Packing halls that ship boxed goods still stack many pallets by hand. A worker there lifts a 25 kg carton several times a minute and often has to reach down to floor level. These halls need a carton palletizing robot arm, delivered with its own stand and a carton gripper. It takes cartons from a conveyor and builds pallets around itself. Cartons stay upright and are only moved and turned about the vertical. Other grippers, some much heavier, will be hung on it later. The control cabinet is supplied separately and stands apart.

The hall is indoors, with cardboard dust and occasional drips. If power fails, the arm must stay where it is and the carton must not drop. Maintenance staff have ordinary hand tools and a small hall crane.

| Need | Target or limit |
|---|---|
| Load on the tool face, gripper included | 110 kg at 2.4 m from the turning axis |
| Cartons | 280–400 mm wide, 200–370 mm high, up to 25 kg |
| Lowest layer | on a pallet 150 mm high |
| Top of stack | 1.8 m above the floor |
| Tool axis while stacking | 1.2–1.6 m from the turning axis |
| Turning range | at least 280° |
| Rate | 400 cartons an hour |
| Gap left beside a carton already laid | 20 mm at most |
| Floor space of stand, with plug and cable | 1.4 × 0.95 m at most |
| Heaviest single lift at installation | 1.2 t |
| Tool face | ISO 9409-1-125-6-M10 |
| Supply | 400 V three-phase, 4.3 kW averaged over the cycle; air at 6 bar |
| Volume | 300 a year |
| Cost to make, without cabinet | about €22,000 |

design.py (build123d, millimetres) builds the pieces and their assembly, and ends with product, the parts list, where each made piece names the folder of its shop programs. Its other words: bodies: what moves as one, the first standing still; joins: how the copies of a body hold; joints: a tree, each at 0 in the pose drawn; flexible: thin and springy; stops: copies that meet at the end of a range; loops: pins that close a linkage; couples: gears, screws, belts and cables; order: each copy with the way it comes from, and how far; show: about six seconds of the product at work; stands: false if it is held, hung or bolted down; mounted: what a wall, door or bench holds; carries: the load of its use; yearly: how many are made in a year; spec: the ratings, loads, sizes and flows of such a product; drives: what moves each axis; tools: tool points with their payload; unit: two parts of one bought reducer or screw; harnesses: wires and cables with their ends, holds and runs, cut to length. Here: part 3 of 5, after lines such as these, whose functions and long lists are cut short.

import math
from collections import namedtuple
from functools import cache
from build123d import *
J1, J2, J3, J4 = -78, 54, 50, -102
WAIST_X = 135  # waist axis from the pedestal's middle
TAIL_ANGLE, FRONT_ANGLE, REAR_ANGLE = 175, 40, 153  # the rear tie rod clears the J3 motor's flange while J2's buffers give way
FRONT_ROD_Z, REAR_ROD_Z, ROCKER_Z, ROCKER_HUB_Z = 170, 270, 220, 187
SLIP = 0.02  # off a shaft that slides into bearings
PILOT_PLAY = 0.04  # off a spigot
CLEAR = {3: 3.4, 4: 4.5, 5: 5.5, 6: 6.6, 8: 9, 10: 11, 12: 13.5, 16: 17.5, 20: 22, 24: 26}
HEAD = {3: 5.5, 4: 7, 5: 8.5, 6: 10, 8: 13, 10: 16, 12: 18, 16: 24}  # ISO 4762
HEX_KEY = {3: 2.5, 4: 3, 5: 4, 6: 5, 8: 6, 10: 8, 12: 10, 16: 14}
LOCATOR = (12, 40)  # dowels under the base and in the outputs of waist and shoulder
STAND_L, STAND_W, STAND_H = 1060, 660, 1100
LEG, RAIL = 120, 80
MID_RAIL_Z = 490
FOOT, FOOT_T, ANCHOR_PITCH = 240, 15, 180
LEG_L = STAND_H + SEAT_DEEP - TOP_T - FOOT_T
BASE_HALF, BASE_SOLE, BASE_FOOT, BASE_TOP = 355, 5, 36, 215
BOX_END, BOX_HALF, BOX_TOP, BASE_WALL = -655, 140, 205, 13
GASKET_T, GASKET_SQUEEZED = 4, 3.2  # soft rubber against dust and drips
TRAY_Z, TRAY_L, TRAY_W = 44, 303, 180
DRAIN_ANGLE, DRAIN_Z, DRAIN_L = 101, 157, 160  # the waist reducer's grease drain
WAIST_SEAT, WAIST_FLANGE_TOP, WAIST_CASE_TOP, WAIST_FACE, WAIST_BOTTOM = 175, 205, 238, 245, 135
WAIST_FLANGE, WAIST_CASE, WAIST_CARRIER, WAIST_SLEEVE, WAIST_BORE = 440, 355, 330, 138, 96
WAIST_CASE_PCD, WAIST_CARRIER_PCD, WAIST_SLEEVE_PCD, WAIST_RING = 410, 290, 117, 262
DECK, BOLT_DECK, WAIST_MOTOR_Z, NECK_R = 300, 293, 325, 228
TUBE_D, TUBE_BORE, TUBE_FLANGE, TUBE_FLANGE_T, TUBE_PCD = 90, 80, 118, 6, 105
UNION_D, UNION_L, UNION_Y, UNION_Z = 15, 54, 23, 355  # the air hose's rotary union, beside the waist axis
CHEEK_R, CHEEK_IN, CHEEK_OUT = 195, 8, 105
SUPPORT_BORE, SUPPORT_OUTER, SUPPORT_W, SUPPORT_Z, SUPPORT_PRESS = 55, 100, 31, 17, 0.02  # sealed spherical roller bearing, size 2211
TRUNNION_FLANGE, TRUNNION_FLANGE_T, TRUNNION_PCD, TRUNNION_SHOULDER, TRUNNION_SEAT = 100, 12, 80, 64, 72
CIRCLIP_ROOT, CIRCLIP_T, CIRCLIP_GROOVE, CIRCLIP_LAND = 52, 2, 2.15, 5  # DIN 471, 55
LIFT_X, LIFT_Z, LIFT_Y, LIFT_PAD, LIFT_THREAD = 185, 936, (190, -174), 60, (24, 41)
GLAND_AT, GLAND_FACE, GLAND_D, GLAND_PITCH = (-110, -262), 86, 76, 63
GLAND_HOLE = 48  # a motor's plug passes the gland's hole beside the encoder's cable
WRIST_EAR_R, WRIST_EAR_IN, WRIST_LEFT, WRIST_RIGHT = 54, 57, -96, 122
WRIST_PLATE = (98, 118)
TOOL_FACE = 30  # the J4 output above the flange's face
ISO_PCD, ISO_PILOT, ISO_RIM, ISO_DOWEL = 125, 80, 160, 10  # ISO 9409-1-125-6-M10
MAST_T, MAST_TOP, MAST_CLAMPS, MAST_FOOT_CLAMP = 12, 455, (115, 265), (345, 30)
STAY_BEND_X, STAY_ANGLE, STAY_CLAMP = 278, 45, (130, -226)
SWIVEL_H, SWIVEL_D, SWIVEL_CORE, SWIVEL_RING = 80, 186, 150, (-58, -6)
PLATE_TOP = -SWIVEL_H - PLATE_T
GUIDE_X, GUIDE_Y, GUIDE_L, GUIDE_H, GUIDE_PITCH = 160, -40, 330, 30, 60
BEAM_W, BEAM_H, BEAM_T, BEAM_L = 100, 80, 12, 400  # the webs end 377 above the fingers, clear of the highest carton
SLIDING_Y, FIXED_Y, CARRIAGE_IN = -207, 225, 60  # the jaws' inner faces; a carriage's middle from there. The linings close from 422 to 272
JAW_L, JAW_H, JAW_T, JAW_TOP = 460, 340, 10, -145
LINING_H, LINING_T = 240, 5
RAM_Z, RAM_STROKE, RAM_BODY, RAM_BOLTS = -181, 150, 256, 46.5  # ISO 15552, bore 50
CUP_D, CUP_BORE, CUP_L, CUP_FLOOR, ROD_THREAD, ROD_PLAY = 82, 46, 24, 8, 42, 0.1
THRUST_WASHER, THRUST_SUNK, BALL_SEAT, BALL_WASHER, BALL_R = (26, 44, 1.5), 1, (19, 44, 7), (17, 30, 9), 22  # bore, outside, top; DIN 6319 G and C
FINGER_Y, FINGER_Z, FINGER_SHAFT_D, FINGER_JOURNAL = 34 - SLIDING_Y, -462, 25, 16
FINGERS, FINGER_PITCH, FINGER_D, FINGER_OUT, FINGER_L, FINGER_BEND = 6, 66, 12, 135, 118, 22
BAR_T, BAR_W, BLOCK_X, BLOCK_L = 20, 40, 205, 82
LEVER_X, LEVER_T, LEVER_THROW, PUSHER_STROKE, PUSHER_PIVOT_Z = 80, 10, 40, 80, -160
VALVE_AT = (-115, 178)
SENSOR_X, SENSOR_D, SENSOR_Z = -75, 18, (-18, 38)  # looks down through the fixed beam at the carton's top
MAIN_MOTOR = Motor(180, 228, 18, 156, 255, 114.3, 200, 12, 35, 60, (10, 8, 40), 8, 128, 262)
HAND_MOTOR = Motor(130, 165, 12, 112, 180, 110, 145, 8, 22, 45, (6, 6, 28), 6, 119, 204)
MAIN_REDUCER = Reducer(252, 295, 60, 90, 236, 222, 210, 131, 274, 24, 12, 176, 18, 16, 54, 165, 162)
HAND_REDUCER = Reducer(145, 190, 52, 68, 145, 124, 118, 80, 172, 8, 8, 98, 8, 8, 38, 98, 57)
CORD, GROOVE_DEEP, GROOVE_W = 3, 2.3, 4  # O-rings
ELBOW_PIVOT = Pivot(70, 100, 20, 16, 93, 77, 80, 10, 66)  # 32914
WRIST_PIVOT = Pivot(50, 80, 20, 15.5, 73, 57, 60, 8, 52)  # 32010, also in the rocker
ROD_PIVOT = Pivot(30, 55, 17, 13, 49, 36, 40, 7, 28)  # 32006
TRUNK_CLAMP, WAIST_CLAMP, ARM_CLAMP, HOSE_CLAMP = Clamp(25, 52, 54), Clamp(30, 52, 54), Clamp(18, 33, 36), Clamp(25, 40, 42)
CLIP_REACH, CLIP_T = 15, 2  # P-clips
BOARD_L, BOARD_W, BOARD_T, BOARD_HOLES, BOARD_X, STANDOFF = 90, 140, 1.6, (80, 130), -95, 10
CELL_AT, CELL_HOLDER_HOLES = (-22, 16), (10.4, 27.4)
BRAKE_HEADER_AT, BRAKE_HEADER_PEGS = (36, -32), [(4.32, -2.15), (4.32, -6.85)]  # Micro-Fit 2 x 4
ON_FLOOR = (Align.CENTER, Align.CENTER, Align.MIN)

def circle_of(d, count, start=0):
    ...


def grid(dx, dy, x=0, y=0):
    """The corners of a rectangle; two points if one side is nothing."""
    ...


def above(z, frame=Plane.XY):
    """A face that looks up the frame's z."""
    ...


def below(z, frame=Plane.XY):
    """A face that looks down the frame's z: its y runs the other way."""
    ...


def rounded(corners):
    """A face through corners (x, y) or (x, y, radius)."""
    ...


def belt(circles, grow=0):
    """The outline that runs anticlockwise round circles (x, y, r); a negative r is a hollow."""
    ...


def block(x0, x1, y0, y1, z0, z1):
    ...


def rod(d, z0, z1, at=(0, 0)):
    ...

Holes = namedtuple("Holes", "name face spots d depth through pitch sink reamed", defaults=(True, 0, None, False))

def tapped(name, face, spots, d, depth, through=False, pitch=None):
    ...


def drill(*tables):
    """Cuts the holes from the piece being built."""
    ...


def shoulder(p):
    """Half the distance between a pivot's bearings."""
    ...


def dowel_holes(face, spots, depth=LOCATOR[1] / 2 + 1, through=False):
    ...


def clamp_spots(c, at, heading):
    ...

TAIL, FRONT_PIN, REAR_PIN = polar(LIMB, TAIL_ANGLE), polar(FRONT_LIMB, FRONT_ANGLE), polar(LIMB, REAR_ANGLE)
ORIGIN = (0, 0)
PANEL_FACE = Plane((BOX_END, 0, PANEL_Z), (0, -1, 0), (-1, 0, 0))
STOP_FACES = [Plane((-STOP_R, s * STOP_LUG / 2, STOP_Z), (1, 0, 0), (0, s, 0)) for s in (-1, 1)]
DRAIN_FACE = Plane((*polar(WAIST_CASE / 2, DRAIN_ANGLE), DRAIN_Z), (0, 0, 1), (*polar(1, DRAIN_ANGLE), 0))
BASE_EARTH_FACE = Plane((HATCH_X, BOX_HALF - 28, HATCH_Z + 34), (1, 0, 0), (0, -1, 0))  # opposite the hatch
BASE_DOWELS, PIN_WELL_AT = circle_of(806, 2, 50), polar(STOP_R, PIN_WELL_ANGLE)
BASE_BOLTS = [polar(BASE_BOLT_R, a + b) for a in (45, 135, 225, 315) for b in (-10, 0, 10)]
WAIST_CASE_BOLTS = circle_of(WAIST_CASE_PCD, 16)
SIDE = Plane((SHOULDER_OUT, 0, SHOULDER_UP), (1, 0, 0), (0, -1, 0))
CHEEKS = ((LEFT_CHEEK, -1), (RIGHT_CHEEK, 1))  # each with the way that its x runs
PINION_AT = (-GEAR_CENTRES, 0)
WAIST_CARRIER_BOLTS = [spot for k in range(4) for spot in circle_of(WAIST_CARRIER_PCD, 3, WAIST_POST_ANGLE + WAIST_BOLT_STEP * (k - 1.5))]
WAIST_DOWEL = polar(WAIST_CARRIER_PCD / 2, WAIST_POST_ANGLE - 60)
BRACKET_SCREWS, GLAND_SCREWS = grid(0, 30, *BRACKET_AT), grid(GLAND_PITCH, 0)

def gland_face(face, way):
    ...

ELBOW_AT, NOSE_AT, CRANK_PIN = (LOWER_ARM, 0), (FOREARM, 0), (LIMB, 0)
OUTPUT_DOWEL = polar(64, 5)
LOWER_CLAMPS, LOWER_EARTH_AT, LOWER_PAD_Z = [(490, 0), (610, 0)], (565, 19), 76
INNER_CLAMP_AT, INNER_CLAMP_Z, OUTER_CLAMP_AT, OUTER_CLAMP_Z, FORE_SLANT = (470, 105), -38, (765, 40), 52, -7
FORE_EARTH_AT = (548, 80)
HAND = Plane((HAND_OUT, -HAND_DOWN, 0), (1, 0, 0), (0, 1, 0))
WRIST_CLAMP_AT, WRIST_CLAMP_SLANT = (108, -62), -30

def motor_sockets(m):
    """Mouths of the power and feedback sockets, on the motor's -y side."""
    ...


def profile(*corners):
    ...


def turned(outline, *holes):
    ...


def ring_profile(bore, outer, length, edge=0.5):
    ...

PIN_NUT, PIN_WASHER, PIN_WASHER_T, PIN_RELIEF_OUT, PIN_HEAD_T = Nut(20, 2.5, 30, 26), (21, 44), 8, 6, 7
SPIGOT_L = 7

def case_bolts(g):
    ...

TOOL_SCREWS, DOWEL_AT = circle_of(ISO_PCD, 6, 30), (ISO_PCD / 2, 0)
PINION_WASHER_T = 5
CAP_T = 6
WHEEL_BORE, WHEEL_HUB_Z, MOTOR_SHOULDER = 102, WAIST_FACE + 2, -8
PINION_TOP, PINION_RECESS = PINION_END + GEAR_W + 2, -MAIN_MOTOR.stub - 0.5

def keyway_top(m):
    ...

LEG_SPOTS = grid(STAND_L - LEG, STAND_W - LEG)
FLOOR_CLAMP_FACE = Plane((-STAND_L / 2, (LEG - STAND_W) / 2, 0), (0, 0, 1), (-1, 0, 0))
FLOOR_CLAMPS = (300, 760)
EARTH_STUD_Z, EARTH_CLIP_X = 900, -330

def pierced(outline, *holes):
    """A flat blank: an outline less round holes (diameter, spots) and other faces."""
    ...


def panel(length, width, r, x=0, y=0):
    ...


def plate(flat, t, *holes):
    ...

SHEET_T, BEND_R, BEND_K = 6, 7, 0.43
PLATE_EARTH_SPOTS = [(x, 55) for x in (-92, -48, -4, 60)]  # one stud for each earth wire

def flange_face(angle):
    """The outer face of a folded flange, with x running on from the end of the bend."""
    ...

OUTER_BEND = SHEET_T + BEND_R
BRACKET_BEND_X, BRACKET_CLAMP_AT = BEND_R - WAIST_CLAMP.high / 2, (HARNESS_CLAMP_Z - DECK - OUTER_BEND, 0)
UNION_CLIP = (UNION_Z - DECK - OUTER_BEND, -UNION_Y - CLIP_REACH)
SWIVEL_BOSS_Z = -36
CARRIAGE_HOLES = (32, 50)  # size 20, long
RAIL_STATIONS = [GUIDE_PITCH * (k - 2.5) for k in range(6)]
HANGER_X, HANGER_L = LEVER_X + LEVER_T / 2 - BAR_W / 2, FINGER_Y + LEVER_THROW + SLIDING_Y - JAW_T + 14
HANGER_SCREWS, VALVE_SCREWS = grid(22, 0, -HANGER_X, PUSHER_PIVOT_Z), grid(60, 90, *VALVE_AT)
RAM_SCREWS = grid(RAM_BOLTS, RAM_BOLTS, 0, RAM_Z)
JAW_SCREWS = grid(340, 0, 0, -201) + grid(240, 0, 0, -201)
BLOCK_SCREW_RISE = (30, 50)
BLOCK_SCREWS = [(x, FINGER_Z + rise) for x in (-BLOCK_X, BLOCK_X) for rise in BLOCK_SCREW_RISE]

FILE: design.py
FIXED_JAW_HOLES = [Holes("screws", above(JAW_T), RAM_SCREWS + JAW_SCREWS, CLEAR[8], JAW_T)]
SLIDING_JAW_HOLES = [*FIXED_JAW_HOLES, Holes("piston rod", above(JAW_T), [(0, RAM_Z)], CUP_BORE, JAW_T),
                     tapped("bearing blocks", above(JAW_T), BLOCK_SCREWS, 6, JAW_T, True), Holes("hanger screws", above(JAW_T), HANGER_SCREWS, CLEAR[6], JAW_T)]


def jaw_flat():
    return panel(JAW_L, JAW_H, 8, 0, JAW_TOP - JAW_H / 2)


def make_sliding_jaw():
    return plate(jaw_flat(), JAW_T, *SLIDING_JAW_HOLES)


def make_fixed_jaw():
    return plate(jaw_flat(), JAW_T, *FIXED_JAW_HOLES)


COUPLING_CUP = profile((CUP_BORE, 0, 0.5), (CUP_D, 0, 0.5), (CUP_D, CUP_L, 1), (THRUST_WASHER[1] + 0.5, CUP_L), (THRUST_WASHER[1] + 0.5, CUP_L - THRUST_SUNK),
                       (THRUST_WASHER[0], CUP_L - THRUST_SUNK), (THRUST_WASHER[0], CUP_L - CUP_FLOOR), (CUP_BORE, CUP_L - CUP_FLOOR))
COUPLING_CUP_HOLES = [Holes("screws", above(CUP_L), grid(RAM_BOLTS, RAM_BOLTS), CLEAR[8], CUP_L)]


def make_coupling_cup():
    return turned(COUPLING_CUP, *COUPLING_CUP_HOLES)


def lining_flat():
    return panel(JAW_L - 8, LINING_H, 8, 0, JAW_TOP - JAW_H + 4 + LINING_H / 2)


def make_jaw_lining():
    return plate(lining_flat(), LINING_T)


SPACER_W, SPACER_L = 50, 70
SPACER_HOLES = [Holes("screws", above(GUIDE_H), grid(*CARRIAGE_HOLES), CLEAR[5], GUIDE_H)]
BUSH_D, BUSH_PRESS, BLOCK_END = 22, 0.05, 20
BLOCK_AXIS = FINGER_Y + SLIDING_Y - JAW_T - BAR_W / 2
BLOCK_HOLES = [Holes("bush", Plane.YZ.offset(BAR_T / 2), [(BLOCK_AXIS, BLOCK_END)], BUSH_D, BAR_T, reamed=True),
               Holes("screws", Plane.XZ.offset(BAR_W / 2), [(0, BLOCK_END + rise) for rise in BLOCK_SCREW_RISE], CLEAR[6], BAR_W)]
HANGER_HOLES = [tapped("pivot screw", Plane.YZ.offset(BAR_W / 2), [(0, 14)], 8, 16), tapped("screws", above(HANGER_L), grid(22, 0), 6, 17)]


def sawn_bar(x, y, z, holes):
    with BuildPart() as bar:
        Box(x, y, z, align=ON_FLOOR)
        drill(*holes)
    return bar.part


def make_beam_spacer():
    return sawn_bar(SPACER_W, SPACER_L, GUIDE_H, SPACER_HOLES)


def make_bearing_block():
    return sawn_bar(BAR_T, BAR_W, BLOCK_L, BLOCK_HOLES)


def make_cylinder_hanger():
    return sawn_bar(BAR_W, BAR_T, HANGER_L, HANGER_HOLES)


FINGER_STATIONS = [FINGER_PITCH * (k - (FINGERS - 1) / 2) for k in range(FINGERS)]
SHAFT_STEP, SHAFT_END, JOURNAL = BLOCK_X - BAR_T / 2 - 0.3, BLOCK_X + BAR_T / 2 + 2, FINGER_JOURNAL - 0.1
FINGER_SHAFT = profile((0, -SHAFT_END), (JOURNAL, -SHAFT_END, 1), (JOURNAL, -SHAFT_STEP), (FINGER_SHAFT_D, -SHAFT_STEP),
                       (FINGER_SHAFT_D, SHAFT_STEP), (JOURNAL, SHAFT_STEP), (JOURNAL, SHAFT_END, 1), (0, SHAFT_END))
FINGER_SHAFT_HOLES = [Holes("fingers", Plane.YZ.offset(FINGER_SHAFT_D / 2), [(0, z) for z in FINGER_STATIONS], FINGER_D + 0.1, FINGER_SHAFT_D)]


def make_finger_shaft():
    return turned(FINGER_SHAFT, *FINGER_SHAFT_HOLES)


def make_finger():
    with BuildPart() as finger:
        with BuildLine():
            FilletPolyline((-FINGER_SHAFT_D / 2, 0), (FINGER_OUT, 0), (FINGER_OUT, -FINGER_L), radius=FINGER_BEND)
        with BuildSketch(Plane.YZ.offset(-FINGER_SHAFT_D / 2)):
            Circle(FINGER_D / 2)
        sweep()
    return finger.part


LEVER_HOLES = [tapped("pivot screw", above(LEVER_T), [(LEVER_THROW, LEVER_THROW)], 8, LEVER_T, True)]


def finger_lever_flat():
    return pierced(Face(belt([(0, 0, 21), (LEVER_THROW, LEVER_THROW, 13)])), (FINGER_SHAFT_D + 0.3, [ORIGIN]))


def make_finger_lever():
    return plate(finger_lever_flat(), LEVER_T, *LEVER_HOLES)


def make_encoder_board():
    pegs = [(CELL_AT[0], CELL_AT[1] + y) for y in CELL_HOLDER_HOLES] + [(BRAKE_HEADER_AT[0] + x, BRAKE_HEADER_AT[1] + y) for x, y in BRAKE_HEADER_PEGS]
    return plate(pierced(panel(BOARD_L, BOARD_W, 3), (3.2, grid(*BOARD_HOLES) + pegs)), BOARD_T)


# ---------------------------------------------------------------- bought drives

SHAFT_STEP_UP = 10  # a motor's shaft is this much thicker in its bearings


def groove(d, z0):
    return Pos(0, 0, z0) * turned(profile((d - GROOVE_W, 0), (d + GROOVE_W, 0), (d + GROOVE_W, GROOVE_DEEP), (d - GROOVE_W, GROOVE_DEEP)))


def o_ring(d):
    with BuildPart() as ring:
        Torus(d / 2, CORD / 2)
    return ring.part


def motor_stations(m):
    """Along a motor: the stator's two ends, the brake's two ends, the encoder's two ends."""
    return [round(m.length * share) for share in (0.12, 0.56, 0.68, 0.8, 0.86, 0.96)]


def power_thread(m):
    return 23 if m is MAIN_MOTOR else 17


def motor_housing(m):
    (_, iron, brake, back, _, _), shaft, w = motor_stations(m), m.shaft + SHAFT_STEP_UP, m.body
    with BuildPart() as housing:
        with BuildSketch():
            Rectangle(m.square, m.square)
            Circle(m.corner / 2, mode=Mode.INTERSECT)
        extrude(amount=m.plate)
        with BuildSketch():
            Rectangle(w, w)
            Rectangle(m.pcd - HEAD[m.bolt] - 4, m.pcd - HEAD[m.bolt] - 4, rotation=45, mode=Mode.INTERSECT)
        extrude(amount=back + 5)
        add([rod(m.pilot - PILOT_PLAY, -6, 0), rod(w - 24, back, m.length)])
        for (_, y, z), d in zip(motor_sockets(m), (power_thread(m), 12)):
            add([Plane.XZ * rod(d, 20, -y, (0, z)), block(-d / 2 - 3, d / 2 + 3, y + 10, -20, z - d / 2 - 3, z + d / 2 + 3)])
        add(turned(profile((0, -7), (shaft + 0.4, -7), (shaft + 0.4, 0), (shaft + 30, 0), (shaft + 30, 14), (w - 16, 14), (w - 16, iron + 6), (shaft + 30, iron + 6), (shaft + 30, iron + 20),
                           (shaft + 2, iron + 20), (shaft + 2, brake), (w - 36, brake), (w - 36, back), (60, back), (60, m.length - 4), (0, m.length - 4))), mode=Mode.SUBTRACT)
        add(groove(m.ring, 0), mode=Mode.SUBTRACT)
        drill(Holes("screws", above(m.plate), circle_of(m.pcd, 4, 45), CLEAR[m.bolt], m.plate))
    return housing.part


def key_seat(m):
    """Where the key lies in a motor's shaft: its z points out of the keyway."""
    return Plane((keyway_top(m) - 0.3 - m.key[1], 0, (MOTOR_SHOULDER - m.stub) / 2), (0, 0, 1), (1, 0, 0)).location


def parallel_key(m):
    with BuildPart() as key:
        with BuildSketch():
            SlotOverall(m.key[2], m.key[0])
        extrude(amount=m.key[1])
    return key.part


def motor_rotor(m):
    (front, iron, _, back, _, end), shaft, d = motor_stations(m), m.shaft + SHAFT_STEP_UP, round(0.58 * m.body)
    with BuildPart() as rotor:
        add(turned(profile((0, -m.stub), (m.shaft - SLIP, -m.stub, 1), (m.shaft - SLIP, MOTOR_SHOULDER), (shaft, MOTOR_SHOULDER), (shaft, 14.1), (shaft + 6, 14.1), (shaft + 6, front), (d, front), (d, iron),
                           (shaft + 6, iron), (shaft + 6, iron + 5.9), (shaft, iron + 5.9), (shaft, back), (10, back), (10, end - 4), (0, end - 4))))
        add([key_seat(m) * parallel_key(m), rod(m.draw, -m.stub, 22 - m.stub)], mode=Mode.SUBTRACT)
    return rotor.part


def tube(bore, outer, z0, z1):
    return turned(profile((bore, z0), (outer, z0), (outer, z1), (bore, z1)))


def motor_stator(m):
    return tube(round(0.58 * m.body) + 2, m.body - 16, *motor_stations(m)[:2])


def motor_bearing(m):
    return tube(m.shaft + SHAFT_STEP_UP + 0.06, m.shaft + SHAFT_STEP_UP + 30, 0, 14)


def motor_brake(m):
    return tube(m.shaft + SHAFT_STEP_UP + 0.6, m.body - 36, *motor_stations(m)[2:4])


def motor_encoder(m):
    return tube(10.6, 60, *motor_stations(m)[4:])


def case_ring(g):
    return g.spigot + 10


def reducer_case(g):
    c = g.carrier + 0.2
    with BuildPart() as case:
        add(turned(profile((c, CHEEK_IN), (g.body - PILOT_PLAY, CHEEK_IN, 1), (g.body - PILOT_PLAY, g.seat), (g.flange, g.seat, 1), (g.flange, g.back, 1), (g.spigot - PILOT_PLAY, g.back),
                           (g.spigot - PILOT_PLAY, g.back + SPIGOT_L - 1, 0.5), (c, g.back + SPIGOT_L - 1), (c, g.back - 9.9), (c + 8, g.back - 9.9), (c + 8, 19.9), (c, 19.9)),
                   Holes("screws", above(g.back), case_bolts(g), CLEAR[g.bolt], g.back - g.seat)))
        add(groove(case_ring(g), g.back - GROOVE_DEEP), mode=Mode.SUBTRACT)
    return case.part


def carrier_sink(g):
    return 18 if g is MAIN_REDUCER else 14


def output_ring(g):
    """The O-ring between an output's screws and its rim."""
    return round((g.carrier + g.out_pcd + CLEAR[g.out_bolt]) / 2)

def reducer_carrier(g):
    c = g.carrier - PILOT_PLAY
    with BuildPart() as carrier:
        add(turned(profile((g.bore, 0), (c, 0, 0.5), (c, 20), (c + 8, 20), (c + 8, g.back - 10), (g.tail, g.back - 10), (g.tail, g.length, 1), (g.bore, g.length)),
                   Holes("screws", above(g.length), circle_of(g.out_pcd, g.out_bolts, 15), CLEAR[g.out_bolt], g.length, sink=(HEAD[g.out_bolt] + 2, carrier_sink(g)))))
        add(groove(output_ring(g), 0), mode=Mode.SUBTRACT)
        if g is MAIN_REDUCER:
            drill(Holes("dowel", above(g.length), [OUTPUT_DOWEL], LOCATOR[0], g.length, sink=(LOCATOR[0] + 1, g.length - 24)))
    return carrier.part


INPUT_L = 24  # of an input gear beyond the motor's shaft


def input_gear(g, m):
    with BuildPart() as gear:
        add(turned(profile((CLEAR[m.draw], -m.stub - INPUT_L), (g.bore - 1, -m.stub - INPUT_L, 1), (g.bore - 1, MOTOR_SHOULDER - 2, 1), (m.shaft, MOTOR_SHOULDER - 2), (m.shaft, -m.stub), (CLEAR[m.draw], -m.stub))))
        add(block(0, keyway_top(m), -m.key[0] / 2, m.key[0] / 2, -m.stub, 0), mode=Mode.SUBTRACT)
    return gear.part


WAIST_DRAIN = tapped("grease port", DRAIN_FACE, [ORIGIN], 10, 8, True, 1)


def make_waist_case():
    c = WAIST_CARRIER + 0.2
    return turned(profile((c, WAIST_BOTTOM), (WAIST_CASE - PILOT_PLAY, WAIST_BOTTOM, 1), (WAIST_CASE - PILOT_PLAY, WAIST_SEAT), (WAIST_FLANGE, WAIST_SEAT, 1), (WAIST_FLANGE, WAIST_FLANGE_TOP, 1),
                          (WAIST_CASE, WAIST_FLANGE_TOP), (WAIST_CASE, WAIST_CASE_TOP, 1), (c, WAIST_CASE_TOP), (c, 225.1), (c + 10, 225.1), (c + 10, 149.9), (c, 149.9)),
                  Holes("screws", above(WAIST_FLANGE_TOP), WAIST_CASE_BOLTS, CLEAR[12], WAIST_FLANGE_TOP - WAIST_SEAT), WAIST_DRAIN)


WAIST_CARRIER_HOLES = tapped("output", above(WAIST_FACE), WAIST_CARRIER_BOLTS, 16, 30)
WAIST_SLEEVE_HOLES = tapped("centre gear", above(WHEEL_HUB_Z), circle_of(WAIST_SLEEVE_PCD, 6), 6, 16)


def make_waist_carrier():
    c, s = WAIST_CARRIER - PILOT_PLAY, WAIST_SLEEVE + 0.1
    with BuildPart() as carrier:
        add(turned(profile((TUBE_D, WAIST_BOTTOM), (c, WAIST_BOTTOM), (c, 150), (c + 10, 150), (c + 10, 225), (c, 225), (c, WAIST_FACE, 0.5), (s, WAIST_FACE), (s, 180.1), (s + 12, 180.1),
                           (s + 12, 159.9), (TUBE_D, 159.9, 1)), WAIST_CARRIER_HOLES, dowel_holes(above(WAIST_FACE), [WAIST_DOWEL])))
        add(groove(WAIST_RING, WAIST_FACE - GROOVE_DEEP), mode=Mode.SUBTRACT)
    return carrier.part


def make_waist_input():
    return turned(profile((WAIST_BORE, 160), (WAIST_SLEEVE + 12, 160), (WAIST_SLEEVE + 12, 180), (WAIST_SLEEVE, 180), (WAIST_SLEEVE, WHEEL_HUB_Z), (WHEEL_BORE - PILOT_PLAY, WHEEL_HUB_Z),
                          (WHEEL_BORE - PILOT_PLAY, WHEEL_HUB_Z + 6, 0.5), (WAIST_BORE, WHEEL_HUB_Z + 6)), WAIST_SLEEVE_HOLES)


# ---------------------------------------------------------------- bought standard parts

def raceway(p, z):
    return p.outer - 0.42 * (p.outer - p.bore) + 2 * z * math.tan(math.radians(14))


def bearing_cup(p):
    return turned(profile((raceway(p, 0), 0), (p.outer, 0, 1), (p.outer, p.cup), (raceway(p, p.cup), p.cup)))


def bearing_cone(p):
    """The inner ring with its rollers and cage."""
    return turned(profile((p.bore, 0), (p.spacer + 1, 0), (p.spacer + 1, 2), (raceway(p, 2) - 0.08, 2), (raceway(p, p.cup) - 0.08, p.cup), (p.collar + 3, p.wide - 1), (p.collar + 3, p.wide), (p.bore, p.wide, 1)))


def lip_seal(p):
    mid = (p.collar + p.outer) / 2
    return turned(profile((p.collar, 1.5), (p.collar + 3, 0), (mid - 2, 0), (mid - 2, p.seal - 2.5), (p.outer - 4, p.seal - 2.5), (p.outer - 4, 0), (p.outer, 0, 0.5), (p.outer, p.seal), (p.collar + 2, p.seal), (p.collar, 2.5)))


SUPPORT_RACE = 90


def make_support_outer_ring():
    with BuildPart() as ring:
        add(turned(ring_profile(SUPPORT_BORE, SUPPORT_OUTER - SLIP, SUPPORT_W, 1.5)))
        with Locations((0, 0, SUPPORT_W / 2)):
            Sphere(SUPPORT_RACE / 2, mode=Mode.SUBTRACT)
    return ring.part


def make_support_inner_ring():
    """With its rollers, cage and seals"""
    rib, w = TRUNNION_SHOULDER + 2, SUPPORT_W
    with BuildPart() as ring:
        add(turned(profile((SUPPORT_BORE, 0, 1.5), (rib, 0), (rib, 1), (SUPPORT_OUTER, 1), (SUPPORT_OUTER, w - 1), (rib, w - 1), (rib, w), (SUPPORT_BORE, w, 1.5))))
        with Locations((0, 0, w / 2)):
            Sphere(SUPPORT_RACE / 2 - 0.03, mode=Mode.INTERSECT)
    return ring.part


def make_circlip():
    r = CIRCLIP_ROOT / 2
    with BuildPart() as clip:
        with BuildSketch():
            with Locations((0, 1)):
                Circle(r + 4.4)
            with Locations((0, -r)):
                RectangleRounded(18, 13, 2)
            Circle(r, mode=Mode.SUBTRACT)
            with Locations((0, -r)):
                Rectangle(6, 16, mode=Mode.SUBTRACT)
            with Locations(*grid(12, 0, 0, -r - 3)):
                Circle(1.25, mode=Mode.SUBTRACT)
        extrude(amount=CIRCLIP_T)
    return clip.part


def hexagon(flats, z0, z1):
    return Solid.extrude(Pos(0, 0, z0) * rounded(circle_of(flats / math.cos(math.pi / 6), 6)), (0, 0, z1 - z0))


def socketed(outline, key, deep):
    with BuildPart() as screw:
        add(turned(outline))
        add(hexagon(key, outline[-1][1] - deep, outline[-1][1] + 1), mode=Mode.SUBTRACT)
    return screw.part


@cache
def cap_screw(d, length):
    return socketed(profile((0, -length), (d, -length, 0.6), (d, 0), (HEAD[d], 0), (HEAD[d], d, d / 10), (0, d)), HEX_KEY[d], 0.55 * d)


def make_pinion_screw():
    """ISO 7380: its low head runs clear of the pinion room's floor."""
    with BuildPart() as screw:
        with BuildSketch(Plane.XZ):
            with BuildLine():
                Polyline((2.8, 4.4), (0, 4.4), (0, -20), (3.4, -20), (4, -19.4), (4, 0), (7, 0), (7, 1))
                RadiusArc((7, 1), (2.8, 4.4), -8)
            make_face()
        revolve(axis=Axis.Z)
        add(hexagon(5, 1.8, 5), mode=Mode.SUBTRACT)
    return screw.part


def taper_plug(d, length):
    return socketed(profile((0, -length), (d, -length, 0.6), (d, 0), (0, 0)), d / 2, length / 2)


def dowel(d, length):
    return turned(profile((0, 0), (d, 0, d / 10), (d, length, d / 10), (0, length)))


def make_pivot_screw():
    return socketed(profile((0, -13), (8, -13, 0.6), (8, 0), (9.97, 0), (9.97, 16), (16, 16), (16, 23, 0.6), (0, 23)), 5, 4)


def with_hexagon(outline, flats, z0, z1, bore=0):
    with BuildPart() as part:
        add([turned(outline), hexagon(flats, z0, z1)])
        if bore:
            Cylinder(bore / 2, 200, mode=Mode.SUBTRACT)
    return part.part


CONTACT_WASHER_T = {6: 1.2, 8: 1.4}


def contact_washer(d):
    return tube(d + 0.2, 2 * d, 0, CONTACT_WASHER_T[d])


def make_base_bolt():
    return with_hexagon(profile((0, -65), (24, -65, 0.6), (24, 1), (0, 1)), 36, 0, 15)


def make_pin_nut():
    return with_hexagon(profile((0, 0), (28, 0), (28, 24, 2), (0, 24)), 30, 0, 18, 20)


def make_rod_nut():
    return with_hexagon(profile((0, 0), (22, 0), (22, 8), (0, 8)), 24, 0, 8, 16)


def make_standoff():
    with BuildPart() as part:
        add([hexagon(5.5, 0, STANDOFF), rod(3, -6, 0)])
        add(rod(3, STANDOFF - 7, STANDOFF), mode=Mode.SUBTRACT)
    return part.part


def slotted_nut(n):
    with BuildPart() as nut:
        add(turned(profile((n.thread, 0), (n.outer, 0, 3), (n.outer, n.high, 0.5), (n.thread, n.high))))
        with PolarLocations(n.outer / 2, 4):
            Box(6, 7, 3 * n.high, mode=Mode.SUBTRACT)
    return nut.part


def buffer(d, high):
    return turned(profile((0, -12), (10, -12, 0.6), (10, 0), (d, 0), (d, high, 3), (0, high)))


def buffer_block(b):
    with BuildPart() as pad:
        extrude(panel(b.length, b.width, 4), b.high, (0, 0, 1))
        chamfer(pad.edges().group_by(Axis.Z)[-1], 2)
        drill(Holes("screws", above(b.high), grid(b.pitch, 0), CLEAR[b.screw[0]], b.high, sink=(HEAD[b.screw[0]] + 2, b.high - b.floor)))
    return pad.part


def blanking_plug(d, length):
    return turned(profile((0, -length), (d, -length, 1), (d, 0), (d + 6, 0), (d + 6, 3, 1), (0, 3)))


def make_thread_plug():
    d = LIFT_THREAD[0]
    return socketed(profile((0, -12), (d, -12, 1), (d, 0), (d + 8, 0), (d + 8, 3, 1), (0, 3)), 10, 8)


def make_drain_pipe():
    with BuildPart() as pipe:
        add([turned(profile((0, -6), (10, -6, 0.6), (10, 1), (13, 1), (13, DRAIN_L), (0, DRAIN_L))), hexagon(14, DRAIN_L - 14, DRAIN_L)])
        add([rod(6, -7, DRAIN_L), rod(10, DRAIN_L - 10, DRAIN_L)], mode=Mode.SUBTRACT)
    return pipe.part


def cable_clamp(c):
    with BuildPart() as clamp:
        Box(30, c.span + 17, c.high, align=ON_FLOOR)
        fillet(clamp.edges().filter_by(Axis.Z), 5)
        add(Plane.YZ * rod(c.bore, -20, 20, (0, c.high / 2)), mode=Mode.SUBTRACT)
        drill(Holes("screws", above(c.high), clamp_spots(c, ORIGIN, 0), CLEAR[6], c.high))
    return clamp.part


def p_clip(d):
    eye = (CLIP_REACH, d / 2 + CLIP_T)
    with BuildPart() as clip:
        add([Plane.YZ * rod(d + 2 * CLIP_T, -6, 6, eye), block(-6, 6, -7, CLIP_REACH, 0, CLIP_T)])
        add([Plane.YZ * rod(d, -7, 7, eye), rod(CLEAR[6], -1, 3)], mode=Mode.SUBTRACT)
    return clip.part


def screwed_fitting(thread, inside, flats, nose, high, bore):
    """Gland, socket or push-in fitting: a thread below z = 0, a hexagon and a round nose above."""
    return with_hexagon(profile((0, -inside), (thread, -inside, 0.6), (thread, 1), (nose, 1), (nose, high, 1), (0, high)), flats, 0, 6, bore)


SOCKET_IN, GLAND_H, GLAND_T, FITTING_H = 16, 30, 6, 19


def make_air_inlet():
    return screwed_fitting(16, SOCKET_IN, 19, 14, 18, 6)


def make_tool_socket():
    return screwed_fitting(16, SOCKET_IN, 19, 12, 16, 0)


def make_feedback_socket():
    return screwed_fitting(25, SOCKET_IN, 30, 23, 22, 0)


def make_cable_gland():
    spigot = GLAND_HOLE - 0.5
    outline = profile((15, -10), (spigot, -10, 1), (spigot, 0), (GLAND_D, 0), (GLAND_D, GLAND_T, 1), (36, GLAND_T), (36, GLAND_H, 1), (15, GLAND_H))
    return turned(outline, Holes("screws", above(GLAND_T), GLAND_SCREWS, CLEAR[6], GLAND_T))


def make_rotary_union():
    end, d = UNION_L / 2, UNION_D
    return turned(profile((5, -end), (d - 1, -end, 1), (d - 1, -12), (10, -12), (10, -11), (d, -11), (d, end, 1), (5, end)))


def make_clamp_fitting():
    return screwed_fitting(G14[0], 7, 16, 12, FITTING_H, 4)


def make_finger_fitting():
    return screwed_fitting(G18[0], 6, 13, 12, FITTING_H, 4)


HOUSING_H, LATCH_PIN = 28, (-10, 8)  # latch pins stand either side of the joint between housing and hood


def latch_pin(z):
    return Plane.XZ * rod(6, -25.5, 25.5, (LATCH_PIN[0], z))


def make_locking_clip():
    with BuildPart() as clip:
        extrude(panel(77, 47, 6) - panel(73, 43, 4), 15, both=True)
        split(bisect_by=Plane.YZ, keep=Keep.BOTTOM)
        with BuildSketch(Plane.XZ):
            with Locations(*grid(0, 2 * LATCH_PIN[1])):
                SlotCenterToCenter(-2 * LATCH_PIN[0], 6)
        extrude(amount=30, both=True, mode=Mode.SUBTRACT)
    return clip.part


def make_power_socket():
    with BuildPart() as socket:
        extrude(panel(93, 43, 4), 4, (0, 0, 1))
        extrude(panel(73, 43, 4), HOUSING_H, (0, 0, 1))
        add(latch_pin(HOUSING_H - LATCH_PIN[1]))
        extrude(panel(64, 34, 3), 16, (0, 0, -1))
        drill(Holes("screws", above(4), grid(83, 32), CLEAR[4], 4))
    return socket.part


def make_floor_plug():
    with BuildPart() as hood:
        extrude(panel(73, 43, 4), 56, (0, 0, 1))
        fillet(hood.edges().group_by(Axis.Z)[-1], 3)
        add([Plane.YZ * rod(34, 30, 66, (0, 34)), latch_pin(LATCH_PIN[1])])
    return hood.part


PLUG_GRIP, ELBOW_SOCKET, M12_PLUG, M17_PLUG, M23_PLUG = 6, (34, 22), 40, 52, 58


def straight_plug(thread, length):
    d = thread + 4
    return turned(profile((0, 0), (thread, 0), (thread, -PLUG_GRIP), (d, -PLUG_GRIP, 0.5), (d, length - 14), (d - 6, length), (0, length)))


def make_main_motor_socket():
    """The motor's own angled socket, which can be turned; so its plug is straight, and passes a gland's hole."""
    with BuildPart() as socket:
        add(turned(profile((0, 0), (23, 0), (23, -PLUG_GRIP), (27, -PLUG_GRIP, 0.5), (27, ELBOW_SOCKET[0] + 15, 3), (0, ELBOW_SOCKET[0] + 15))))
        add(Plane.YZ * rod(23, 0, ELBOW_SOCKET[1], (0, ELBOW_SOCKET[0])))
    return socket.part


SOCKET_MOUTH = Pos(ELBOW_SOCKET[1], 0, ELBOW_SOCKET[0]) * Rot(0, 90, 0)
RING_PORTS, RING_PORT_Z, CORE_PORTS, CORE_PORT_Z, PORT_R = (-38, -58), -22, (90, 62), -69, 100  # air, signals
SWIVEL_HOLES = tapped("stay", Plane.XZ.offset(WRIST_RIGHT), grid(30, 0, 0, SWIVEL_BOSS_Z), 8, 16)


def swivel_ports(angles, z):
    return [Rot(0, 0, a) * (Plane.YZ * rod(16, 85, PORT_R, (0, z))) for a in angles]


def make_swivel_core():
    low, high = SWIVEL_RING
    with BuildPart() as core:
        add(turned(profile((40, -SWIVEL_H - 4), (ISO_PILOT, -SWIVEL_H - 4, 0.5), (ISO_PILOT, -SWIVEL_H), (SWIVEL_D, -SWIVEL_H, 1), (SWIVEL_D, low - 0.5, 1), (SWIVEL_CORE, low - 0.5), (SWIVEL_CORE, high + 0.5),
                           (ISO_RIM, high + 0.5), (ISO_RIM, 0), (ISO_PILOT - PILOT_PLAY, 0), (ISO_PILOT - PILOT_PLAY, 5, 0.5), (40, 5))))
        add(swivel_ports(CORE_PORTS, CORE_PORT_Z))
        drill(Holes("screws", above(0), TOOL_SCREWS, CLEAR[10], SWIVEL_H))
        add([rod(ISO_DOWEL, z, z + 10, DOWEL_AT) for z in (-10, -SWIVEL_H)], mode=Mode.SUBTRACT)
    return core.part


def make_swivel_ring():
    with BuildPart() as ring:
        add([tube(SWIVEL_CORE + 0.1, SWIVEL_D, *SWIVEL_RING), block(-28, 28, -WRIST_RIGHT, -82, SWIVEL_BOSS_Z - 14, SWIVEL_BOSS_Z + 14)])
        add(swivel_ports(RING_PORTS, RING_PORT_Z))
        drill(SWIVEL_HOLES)
    return ring.part


def guide_section(length, play=0):
    half = [(10 + play, -play), (10 + play, 7.9), (7.3 + play, 10.2), (7.3 + play, 11.9), (10 + play, 14), (10 + play, 17.5 + play)]
    return Solid.extrude(Plane.XZ.offset(length / 2) * rounded(half + [(-x, z) for x, z in reversed(half)]), (0, length, 0))


def make_guide_rail():
    with BuildPart() as rail:
        add(guide_section(GUIDE_L))
        drill(Holes("screws", above(17.5), [(0, y) for y in RAIL_STATIONS], 6, 17.5, sink=(9.5, 8.5)))
    return rail.part


CARRIAGE_THREADS = tapped("load", above(GUIDE_H), grid(*CARRIAGE_HOLES), 5, 8)


def make_carriage():
    with BuildPart() as carriage:
        add([block(-22, 22, -33, 33, 4.6, GUIDE_H), block(-21, 21, -46, 46, 4.6, GUIDE_H - 1)])
        add(guide_section(100, 0.1), mode=Mode.SUBTRACT)
        drill(CARRIAGE_THREADS)
    return carriage.part


G14, G18 = (13.157, 1.337), (9.728, 0.907)
RAM_SQUARE, RAM_CAP = 65, 33
RAM_SIDE, PUSHER_SIDE = (Plane((x, 0, 0), (0, 0, 1), (x, 0, 0)) for x in (-RAM_SQUARE / 2, 19))
RAM_PORTS, PUSHER_PORTS, REED_STATIONS = [(RAM_CAP / 2, 0), (RAM_BODY - RAM_CAP / 2, 0)], [(36, 0), (180, 0)], [(51, 0), (RAM_BODY - 51, 0)]
PUSHER_RAIL, PUSHER_REEDS = 5, [(68, 0), (68 + PUSHER_STROKE, 0)]  # a switch at each end of both strokes
RAM_THREADS = [tapped("rear face", below(0), grid(RAM_BOLTS, RAM_BOLTS), 8, 17), tapped("ports", RAM_SIDE, RAM_PORTS, G14[0], 10, pitch=G14[1])]
PUSHER_THREADS = [tapped("ports", PUSHER_SIDE, PUSHER_PORTS, G18[0], 8, pitch=G18[1])]
PUSHER_L = PUSHER_PIVOT_Z - FINGER_Z - LEVER_THROW


def make_clamp_cylinder():
    with BuildPart() as body:
        extrude([Pos(0, 0, z) * panel(RAM_SQUARE, RAM_SQUARE, 6) for z in (0, RAM_BODY - RAM_CAP)], RAM_CAP, (0, 0, 1))
        extrude(panel(RAM_SQUARE - 3, RAM_SQUARE - 3, 8), RAM_BODY, (0, 0, 1))
        add(rod(39.8, -4, RAM_BODY + 27))
        add([rod(50, RAM_CAP, RAM_BODY - RAM_CAP), block(-34, -27, -2.6, 2.6, RAM_CAP, RAM_BODY - RAM_CAP)], mode=Mode.SUBTRACT)
        add(rod(20.1, RAM_CAP, RAM_BODY + 28), mode=Mode.SUBTRACT)
        drill(*RAM_THREADS)
    return body.part


RAM_SHOULDER = RAM_BODY + 37 + RAM_STROKE


def make_clamp_piston():
    z0, z1 = RAM_CAP + RAM_STROKE, RAM_BODY - RAM_CAP
    return turned(profile((0, z0), (49.8, z0), (49.8, z1), (20, z1), (20, RAM_SHOULDER), (16, RAM_SHOULDER), (16, RAM_SHOULDER + ROD_THREAD, 1), (0, RAM_SHOULDER + ROD_THREAD)))


SEAT_CONE = math.radians(30)
SEAT_APEX = BALL_SEAT[2] - BALL_WASHER[1] / 2 * math.tan(SEAT_CONE)


def make_ball_seat():
    bore, outer, top = BALL_SEAT
    return turned(profile((bore, 0), (outer, 0, 0.5), (outer, top, 0.5), (BALL_WASHER[1], top), (bore, SEAT_APEX + bore / 2 * math.tan(SEAT_CONE))))


def make_ball_washer():
    with BuildPart() as washer:
        add(tube(*BALL_WASHER[:2], 0, BALL_WASHER[2]))
        with Locations((0, 0, SEAT_APEX + BALL_R / math.cos(SEAT_CONE))):
            Sphere(BALL_R, mode=Mode.INTERSECT)
    return washer.part


def make_reed_switch():
    with BuildPart() as switch:
        add(block(-14, 14, -2.6, 2.6, -5.5, 1))
    return switch.part


def make_carton_sensor():
    """With its lock nut."""
    return with_hexagon(profile((0, SENSOR_Z[0]), (SENSOR_D, SENSOR_Z[0], 0.6), (SENSOR_D, SENSOR_Z[1], 3), (0, SENSOR_Z[1])), 24, 0, 4)


def make_finger_cylinder():
    with BuildPart() as body:
        add([rod(35, 22, 194), rod(24, 194, 214), Plane.YZ * rod(24, -7.8, 7.8), block(-7.8, 7.8, -11, 11, 0, 23)])
        extrude([Pos(0, 0, z - 14) * panel(38, 38, 9) for z, _ in PUSHER_PORTS], 28, (0, 0, 1))
        add(PUSHER_SIDE * (block(50, 166, -5, 5, -3, PUSHER_RAIL) - block(50, 166, -2.6, 2.6, PUSHER_RAIL - 5.5, PUSHER_RAIL)))
        add([rod(32, 56, 80 + PUSHER_STROKE), Plane.YZ * rod(10.03, -9, 9)], mode=Mode.SUBTRACT)
        add(rod(12.1, 60, 215), mode=Mode.SUBTRACT)
        drill(*PUSHER_THREADS)
    return body.part


def make_finger_piston():
    with BuildPart() as piston:
        add([rod(31.8, 56, 80), rod(12, 60, PUSHER_L - 20), hexagon(13, PUSHER_L - 44, PUSHER_L - 10), Plane.YZ * rod(28, -7.8, 7.8, (0, PUSHER_L))])
        add(Plane.YZ * rod(10.03, -9, 9, (0, PUSHER_L)), mode=Mode.SUBTRACT)
    return piston.part


VALVE_W, VALVE_H, VALVE_T = 100, 110, 36
# Ports: (x, y) and the way each one faces
VALVE_PORTS = {"air": (50, -14, 0), "signals": (50, 14, 0), "carton": (50, 39, 0),
               "parked": (15, -55, 270), "fingers in": (-3, -55, 270), "under": (-21, -55, 270), "fingers out": (-39, -55, 270),
               "open": (-50, 39, 180), "clamp": (-50, -39, 180), "empty": (-50, 13, 180), "opened": (-50, -13, 180)}
PORT_L = 10


def make_valve_terminal():
    with BuildPart() as valves:
        extrude(panel(VALVE_W, VALVE_H, 4), VALVE_T, (0, 0, 1))
        add([block(-VALVE_W, VALVE_W, y - 0.5, y + 0.5, VALVE_T - 3, VALVE_T) for y in (-30, 0, 30)], mode=Mode.SUBTRACT)
        add([Pos(x, y, VALVE_T / 2) * Rot(0, 0, a) * (Plane.YZ * rod(14, -2, PORT_L)) for x, y, a in VALVE_PORTS.values()])
        drill(Holes("screws", above(VALVE_T), grid(60, 90), CLEAR[5], VALVE_T))
    return valves.part


# ---------------------------------------------------------------- where the pieces go, in the order of assembly

BASE = Pos(WAIST_X, 0, STAND_H)
TURN = BASE * Rot(0, 0, J1)
SHOULDER = TURN * SIDE.location
LOWER = SHOULDER * Rot(0, 0, 90 - J2)
CRANK = SHOULDER * Rot(0, 0, TAIL_ANGLE - J3)
ELBOW = LOWER * Pos(*ELBOW_AT) * Rot(0, 0, J2 - 90)
FORE = ELBOW * Rot(0, 0, -J3)
WRIST = FORE * Pos(*NOSE_AT) * Rot(0, 0, J3)
BOWL = WRIST * HAND.location
TOOL = BOWL * Rot(0, 0, J4)
DRIVE_ROD = CRANK * Pos(*CRANK_PIN) * Rot(0, 0, 90 - J2 - TAIL_ANGLE + J3)
REAR_ROD = SHOULDER * Pos(*REAR_PIN, REAR_ROD_Z) * Rot(0, 0, 90 - J2)
FRONT_ROD = ELBOW * Pos(*FRONT_PIN, FRONT_ROD_Z) * Rot(0, 0, -J3)
PANEL = BASE * above(GASKET_SQUEEZED, PANEL_FACE).location
TRAY = BASE * Pos(BOX_END - GASKET_SQUEEZED + OUTER_BEND, 0, TRAY_Z) * Rot(0, 0, 180)
BOARD = TRAY * Pos(BOARD_X, 0, SHEET_T + STANDOFF) * Rot(0, 0, 180)
BRACKET = TURN * Pos(BRACKET_BEND_X, 0, DECK) * Rot(0, 0, 180)
MAST = WRIST * Pos(0, 0, WRIST_PLATE[0] - MAST_T)
STAY = WRIST * Pos(STAY_BEND_X, 0, WRIST_RIGHT)
WAIST_MOTOR = TURN * Pos(*PINION_AT, WAIST_MOTOR_Z) * Rot(0, 0, 180)
ARM_MOTOR, CRANK_MOTOR = (TURN * above(MAIN_REDUCER.motor_face, face).location for face, _ in CHEEKS)
WRIST_MOTOR = BOWL * Pos(0, 0, TOOL_FACE + HAND_REDUCER.motor_face)
SLIDING_JAW, FIXED_JAW = (TOOL * Plane.XZ.offset(-y).location for y in (SLIDING_Y, FIXED_Y + JAW_T))
RAM = FIXED_JAW * Pos(0, RAM_Z, JAW_T + BEAM_T)
VALVES = TOOL * Pos(*VALVE_AT, PLATE_TOP)
OUTWARD = TOOL * Rot(0, 0, 180)  # its y runs out through the sliding jaw
RAKE = OUTWARD * Pos(0, FINGER_Y, FINGER_Z) * Plane.YZ.location
PUSHER = OUTWARD * Pos(LEVER_X + LEVER_T / 2 + 8, FINGER_Y + LEVER_THROW, PUSHER_PIVOT_Z) * Rot(180, 0, 0)
EARTH_STUD = Pos((STAND_L - LEG) / 2, -STAND_W / 2, EARTH_STUD_Z) * Plane.XZ.location
EARTH_CLIP = Pos(EARTH_CLIP_X, (LEG - STAND_W - RAIL) / 2, MID_RAIL_Z) * Plane.XZ.location * Rot(0, 0, 35)
OVER = Rot(180, 0, 0)
PLATE_EARTHS = [PANEL * Pos(*at) * OVER for at in PLATE_EARTH_SPOTS]
BASE_EARTH, LOWER_EARTH, FORE_EARTH = BASE * BASE_EARTH_FACE.location, LOWER * Pos(*LOWER_EARTH_AT, LOWER_PAD_Z) * OVER, FORE * Pos(*FORE_EARTH_AT, INNER_CLAMP_Z)
UP, DOWN, AHEAD, ASTERN, ACROSS = (0, 0, 1), (0, 0, -1), (1, 0, 0), (-1, 0, 0), (0, 1, 0)

PLACES, BODIES, JOINS = {}, {"base": []}, []


def point(frame, *at):
    return list((frame * Pos(*at)).position)


def heading(frame, along=UP):
    return list((frame * Pos(*along)).position - frame.position)


def put(name, body, *places):
    """Notes where copies of a piece sit and which body carries them; gives their names."""
    known = PLACES.setdefault(name, [])
    names = [f"{name}-{len(known) + k + 1}" for k in range(len(places))]
    known += places
    BODIES.setdefault(body, []).extend(names)
    return names


def place_of(copy):
    name, number = copy.rsplit("-", 1)
    return PLACES[name][int(number) - 1]


def last(name):
    return f"{name}-{len(PLACES[name])}"


def step(names, frame, travel, along=UP):
    return [{"put": names, "from": heading(frame, along), "travel": travel}]


def fit(name, body, places, travel, along=UP, join=None):
    """Copies go to their places, each along its own axis; join is (copy, kind)."""
    ways = {}
    for place in places if isinstance(places, list) else [places]:
        names = put(name, body, place)
        ways.setdefault(tuple(round(v, 3) for v in heading(place, along)), step([], place, travel, along)[0])["put"] += names
        if join:
            JOINS.append([*names, *join])
    return list(ways.values())


def screws(body, face, spots, d, length, grip=0):
    return fit(f"Screw M{d}x{length}", body, [face * Pos(*spot, grip) for spot in spots], length + 5)


def aside(name, steps, frame, *moves):
    """A group that is built on the bench; the moves lead from its place outward."""
    return [{"group": name, "steps": steps}, {"put": [f"@{name}"], "path": [heading(frame, move) for move in moves]}]


CLAMP_NAMES = {TRUNK_CLAMP: "Trunk clamp", WAIST_CLAMP: "Waist clamp", ARM_CLAMP: "Arm clamp", HOSE_CLAMP: "Hose clamp"}


def clamp_closed(c, body, place, further=0):
    length = {TRUNK_CLAMP: 60, WAIST_CLAMP: 60, ARM_CLAMP: 45, HOSE_CLAMP: 50}[c]
    return fit(f"Screw M6x{length}", body, [place * Pos(*spot, c.high) for spot in clamp_spots(c, ORIGIN, 0)], length + 5 + further)


def clamped(c, body, place):
    return fit(CLAMP_NAMES[c], body, place, 30) + clamp_closed(c, body, place)


CLIP_NAMES = {15: "Branch clip", 10: "Earth cable clip", 9: "Air hose clip"}


def clipped(d, body, place):
    return fit(CLIP_NAMES[d], body, place, 30) + screws(body, place, [ORIGIN], 6, 12, CLIP_T)


def buffered(name, b, body, places):
    return fit(name, body, places, 20) + [s for place in places for s in screws(body, place, grid(b.pitch, 0), *b.screw, b.floor)]


def earthed(body, place, length=10):
    """An earth stud: the lug lies on bare metal under a toothed washer."""
    return fit("Contact washer", body, place, 10) + screws(body, place, [ORIGIN], 6, length, CONTACT_WASHER_T[6])


PIVOT_NAMES = {ELBOW_PIVOT: "Elbow", WRIST_PIVOT: "Wrist", ROD_PIVOT: "Rod"}


def bearing_set(p, frame, hub, outer, inner):
    """Fills a hub: cups and seals stay with it, cones, sleeve and collars with the shaft."""
    name, steps = PIVOT_NAMES[p], []
    for side in (frame * OVER, frame):
        if side is frame:
            steps += fit(f"{name} sleeve", inner, frame * Pos(0, 0, -shoulder(p)), 2 * p.half)
        seat = side * Pos(0, 0, shoulder(p))
        steps += step(put(f"{name} bearing cup", outer, seat) + put(f"{name} bearing cone", inner, seat), side, 40)
        JOINS.append([last(f"{name} bearing cup"), hub, "press"])
        steps += fit(f"{name} seal", outer, side * Pos(0, 0, p.half - p.seal), 20, join=(hub, "press"))
        steps += fit(f"{name} collar", inner, seat * Pos(0, 0, p.wide), 20)
    return steps


def pinned(name, body, place, seat):
    under = place * below(seat).location
    return fit(name, body, place, 170) + fit("Pin washer", body, under, 35) + fit("Pin nut", body, under * Pos(0, 0, PIN_WASHER_T), 35)


def locked(name, nut, body, seat):
    end = seat * Pos(0, 0, nut.high + 3)
    return fit(f"{name} nut", body, seat, 25) + fit(f"{name} cap", body, end, 25) + screws(body, end, [ORIGIN], 8, 20, CAP_T)


def motor_fitted(m, frame, body, rotor, gearing, turn=0):
    """A motor gets its key, gear and O-ring on the bench; gearing gives the gear's steps, and turn sets an angled socket."""
    name = "Crank" if rotor == "crank rotor" else "Main" if m is MAIN_MOTOR else "Wrist"  # J3's motor has a weaker brake
    unit = [copy for part in ("housing", "stator", "brake", "encoder") for copy in put(f"{name} motor {part}", body, frame)]
    unit += put(f"{name} motor bearing", body, frame, frame * Pos(0, 0, motor_stations(m)[1] + 6)) + put(f"{name} motor rotor", rotor, frame)
    if m is MAIN_MOTOR:
        unit += put(f"{name} motor socket", body, socket_places(m, frame)[0] * Rot(0, 0, turn))
    steps = step(unit, frame, 50) + fit(f"{name} motor O-ring", body, frame * Pos(0, 0, GROOVE_DEEP / 2), m.stub + 10, DOWN)
    steps += fit(f"{name} motor key", rotor, frame * key_seat(m), 15) + gearing(frame)
    return aside(f"{rotor} motor", steps, frame, (0, 0, 330)) + screws(body, frame, circle_of(m.pcd, 4, 45), m.bolt, 35 if m is MAIN_MOTOR else 25, m.plate)


def input_fitted(name, m, rotor):
    def gearing(shaft):
        return fit(f"{name} input gear", rotor, shaft, m.stub + 10, DOWN) + screws(rotor, shaft * OVER, [ORIGIN], m.draw, 40, m.stub + INPUT_L)
    return gearing


def pinion_fitted(shaft):
    recess = shaft * below(PINION_RECESS).location
    return fit("Pinion", "waist rotor", shaft, 70, DOWN) + fit("Pinion washer", "waist rotor", recess, 20) + fit("Pinion screw", "waist rotor", recess * Pos(0, 0, PINION_WASHER_T), 25)


def socket_places(m, frame):
    return [frame * Pos(*at) * Plane.XZ.location for at in motor_sockets(m)]


def plug_steps():
    """The plugs come with the arm's harness; the split glands close round the cables that have been pushed out through the cheeks."""
    seats = [TURN * gland_face(*cheek).location for cheek in CHEEKS]
    steps = fit("Cable gland", "turntable", seats, 20) + [s for seat in seats for s in screws("turntable", seat, GLAND_SCREWS, 6, 16, GLAND_T)]
    steps += fit("Main power plug", "turntable", [socket * SOCKET_MOUTH for socket in PLACES["Main motor socket"] + PLACES["Crank motor socket"]], 25)
    steps += fit("Feedback plug", "turntable", [socket_places(MAIN_MOTOR, motor)[1] for motor in PLACES["Main motor housing"] + PLACES["Crank motor housing"]], 25)
    power, feedback = socket_places(HAND_MOTOR, WRIST_MOTOR)
    return steps + fit("Wrist power plug", "wrist", power, 70) + fit("Feedback plug", "wrist", feedback, 70)


def pedestal_steps():
    x, y, top = STAND_L / 2 - LEG, STAND_W / 2 - LEG, FOOT_T + LEG_L
    steps = fit("Foot plate", "base", [Pos(*at) for at in LEG_SPOTS], 30) + fit("Leg", "base", [Pos(*at, FOOT_T) for at in LEG_SPOTS], 30)
    JOINS.extend([f"Leg-{k}", other, "weld"] for k in range(1, 5) for other in (f"Foot plate-{k}", "Top plate-1"))
    for side, legs in ((-1, (1, 2)), (1, (3, 4))):
        steps += fit("Short rail", "base", Pos(side * (x + LEG / 2), y, MID_RAIL_Z) * Rot(90, 0, 0), 150, (side, 0, 0))
        JOINS.extend([last("Short rail"), f"Leg-{k}", "weld"] for k in legs)
    for z in (MID_RAIL_Z, top - RAIL / 2):
        for side, legs in ((-1, (1, 3)), (1, (2, 4))):
            steps += fit("Long rail", "base", Pos(-x, side * (y + LEG / 2), z) * Rot(0, 90, 0), 150, (0, side, 0))
            JOINS.extend([last("Long rail"), f"Leg-{k}", "weld"] for k in legs)
    JOINS.extend([f"Long rail-{k}", "Top plate-1", "weld"] for k in (3, 4))
    steps += fit("Top plate", "base", Pos(0, 0, top), 30)
    for z in FLOOR_CLAMPS:
        steps += clamped(HOSE_CLAMP, "base", FLOOR_CLAMP_FACE.location * Pos(z, 0))
    steps += fit("Earth washer", "base", EARTH_STUD, 10) + screws("base", EARTH_STUD, [ORIGIN], 8, 16, CONTACT_WASHER_T[8])
    return steps + clipped(10, "base", EARTH_CLIP)


def base_steps():
    steps = fit("Locating dowel", "base", [BASE * Pos(*at, -LOCATOR[1] / 2) for at in BASE_DOWELS], 30, join=("Top plate-1", "press"))  # m6 in H7
    steps += fit("Base", "base", BASE, 50) + fit("Base washer", "base", [BASE * Pos(*at, BASE_FOOT - 2) for at in BASE_BOLTS], 20)
    steps += fit("Base bolt", "base", [BASE * Pos(*at, BASE_FOOT + 2) for at in BASE_BOLTS], 80)
    steps += fit("Well plug", "base", BASE * Pos(*PIN_WELL_AT, BASE_TOP), 20, join=("Base-1", "press"))
    return steps + fit("Waist buffer", "base", [BASE * face.location for face in STOP_FACES], 20)


BRACKET_FRONT = BRACKET * below(-SHEET_T, flange_face(90)).location
UNION = BRACKET_FRONT * Pos(*UNION_CLIP) * Pos(0, CLIP_REACH, UNION_D / 2 + CLIP_T) * Rot(0, 90, 0)

# The arm's harness is drawn into the finished robot with its plugs on, and these clamps are then closed on it: kind, body, place, way in
LATE_CLAMPS = [(WAIST_CLAMP, "turntable", BRACKET_FRONT * Pos(*BRACKET_CLAMP_AT), 380),
               *[(ARM_CLAMP, "lower arm", LOWER * Pos(*at, LOWER_PAD_Z) * OVER, 200) for at in LOWER_CLAMPS],
               (ARM_CLAMP, "forearm", FORE * Pos(*INNER_CLAMP_AT, INNER_CLAMP_Z) * Rot(0, 0, FORE_SLANT), 120),
               (ARM_CLAMP, "forearm", FORE * Pos(*OUTER_CLAMP_AT, OUTER_CLAMP_Z) * Rot(0, 0, 2 * FORE_SLANT), 30),
               (ARM_CLAMP, "wrist", WRIST * Pos(*WRIST_CLAMP_AT, WRIST_RIGHT) * Rot(0, 0, WRIST_CLAMP_SLANT), 30),
               (HOSE_CLAMP, "wrist", MAST * Pos(*MAST_FOOT_CLAMP) * Rot(0, 0, 90) * OVER, 30),
               *[(HOSE_CLAMP, "wrist", MAST * Pos(x, MAST_TOP, MAST_T) * Rot(0, 0, 90), 30) for x in MAST_CLAMPS],
               (HOSE_CLAMP, "wrist", STAY * flange_face(STAY_ANGLE).location * Pos(STAY_CLAMP[0], -STAY_CLAMP[1]) * Rot(0, 0, 90), 30)]
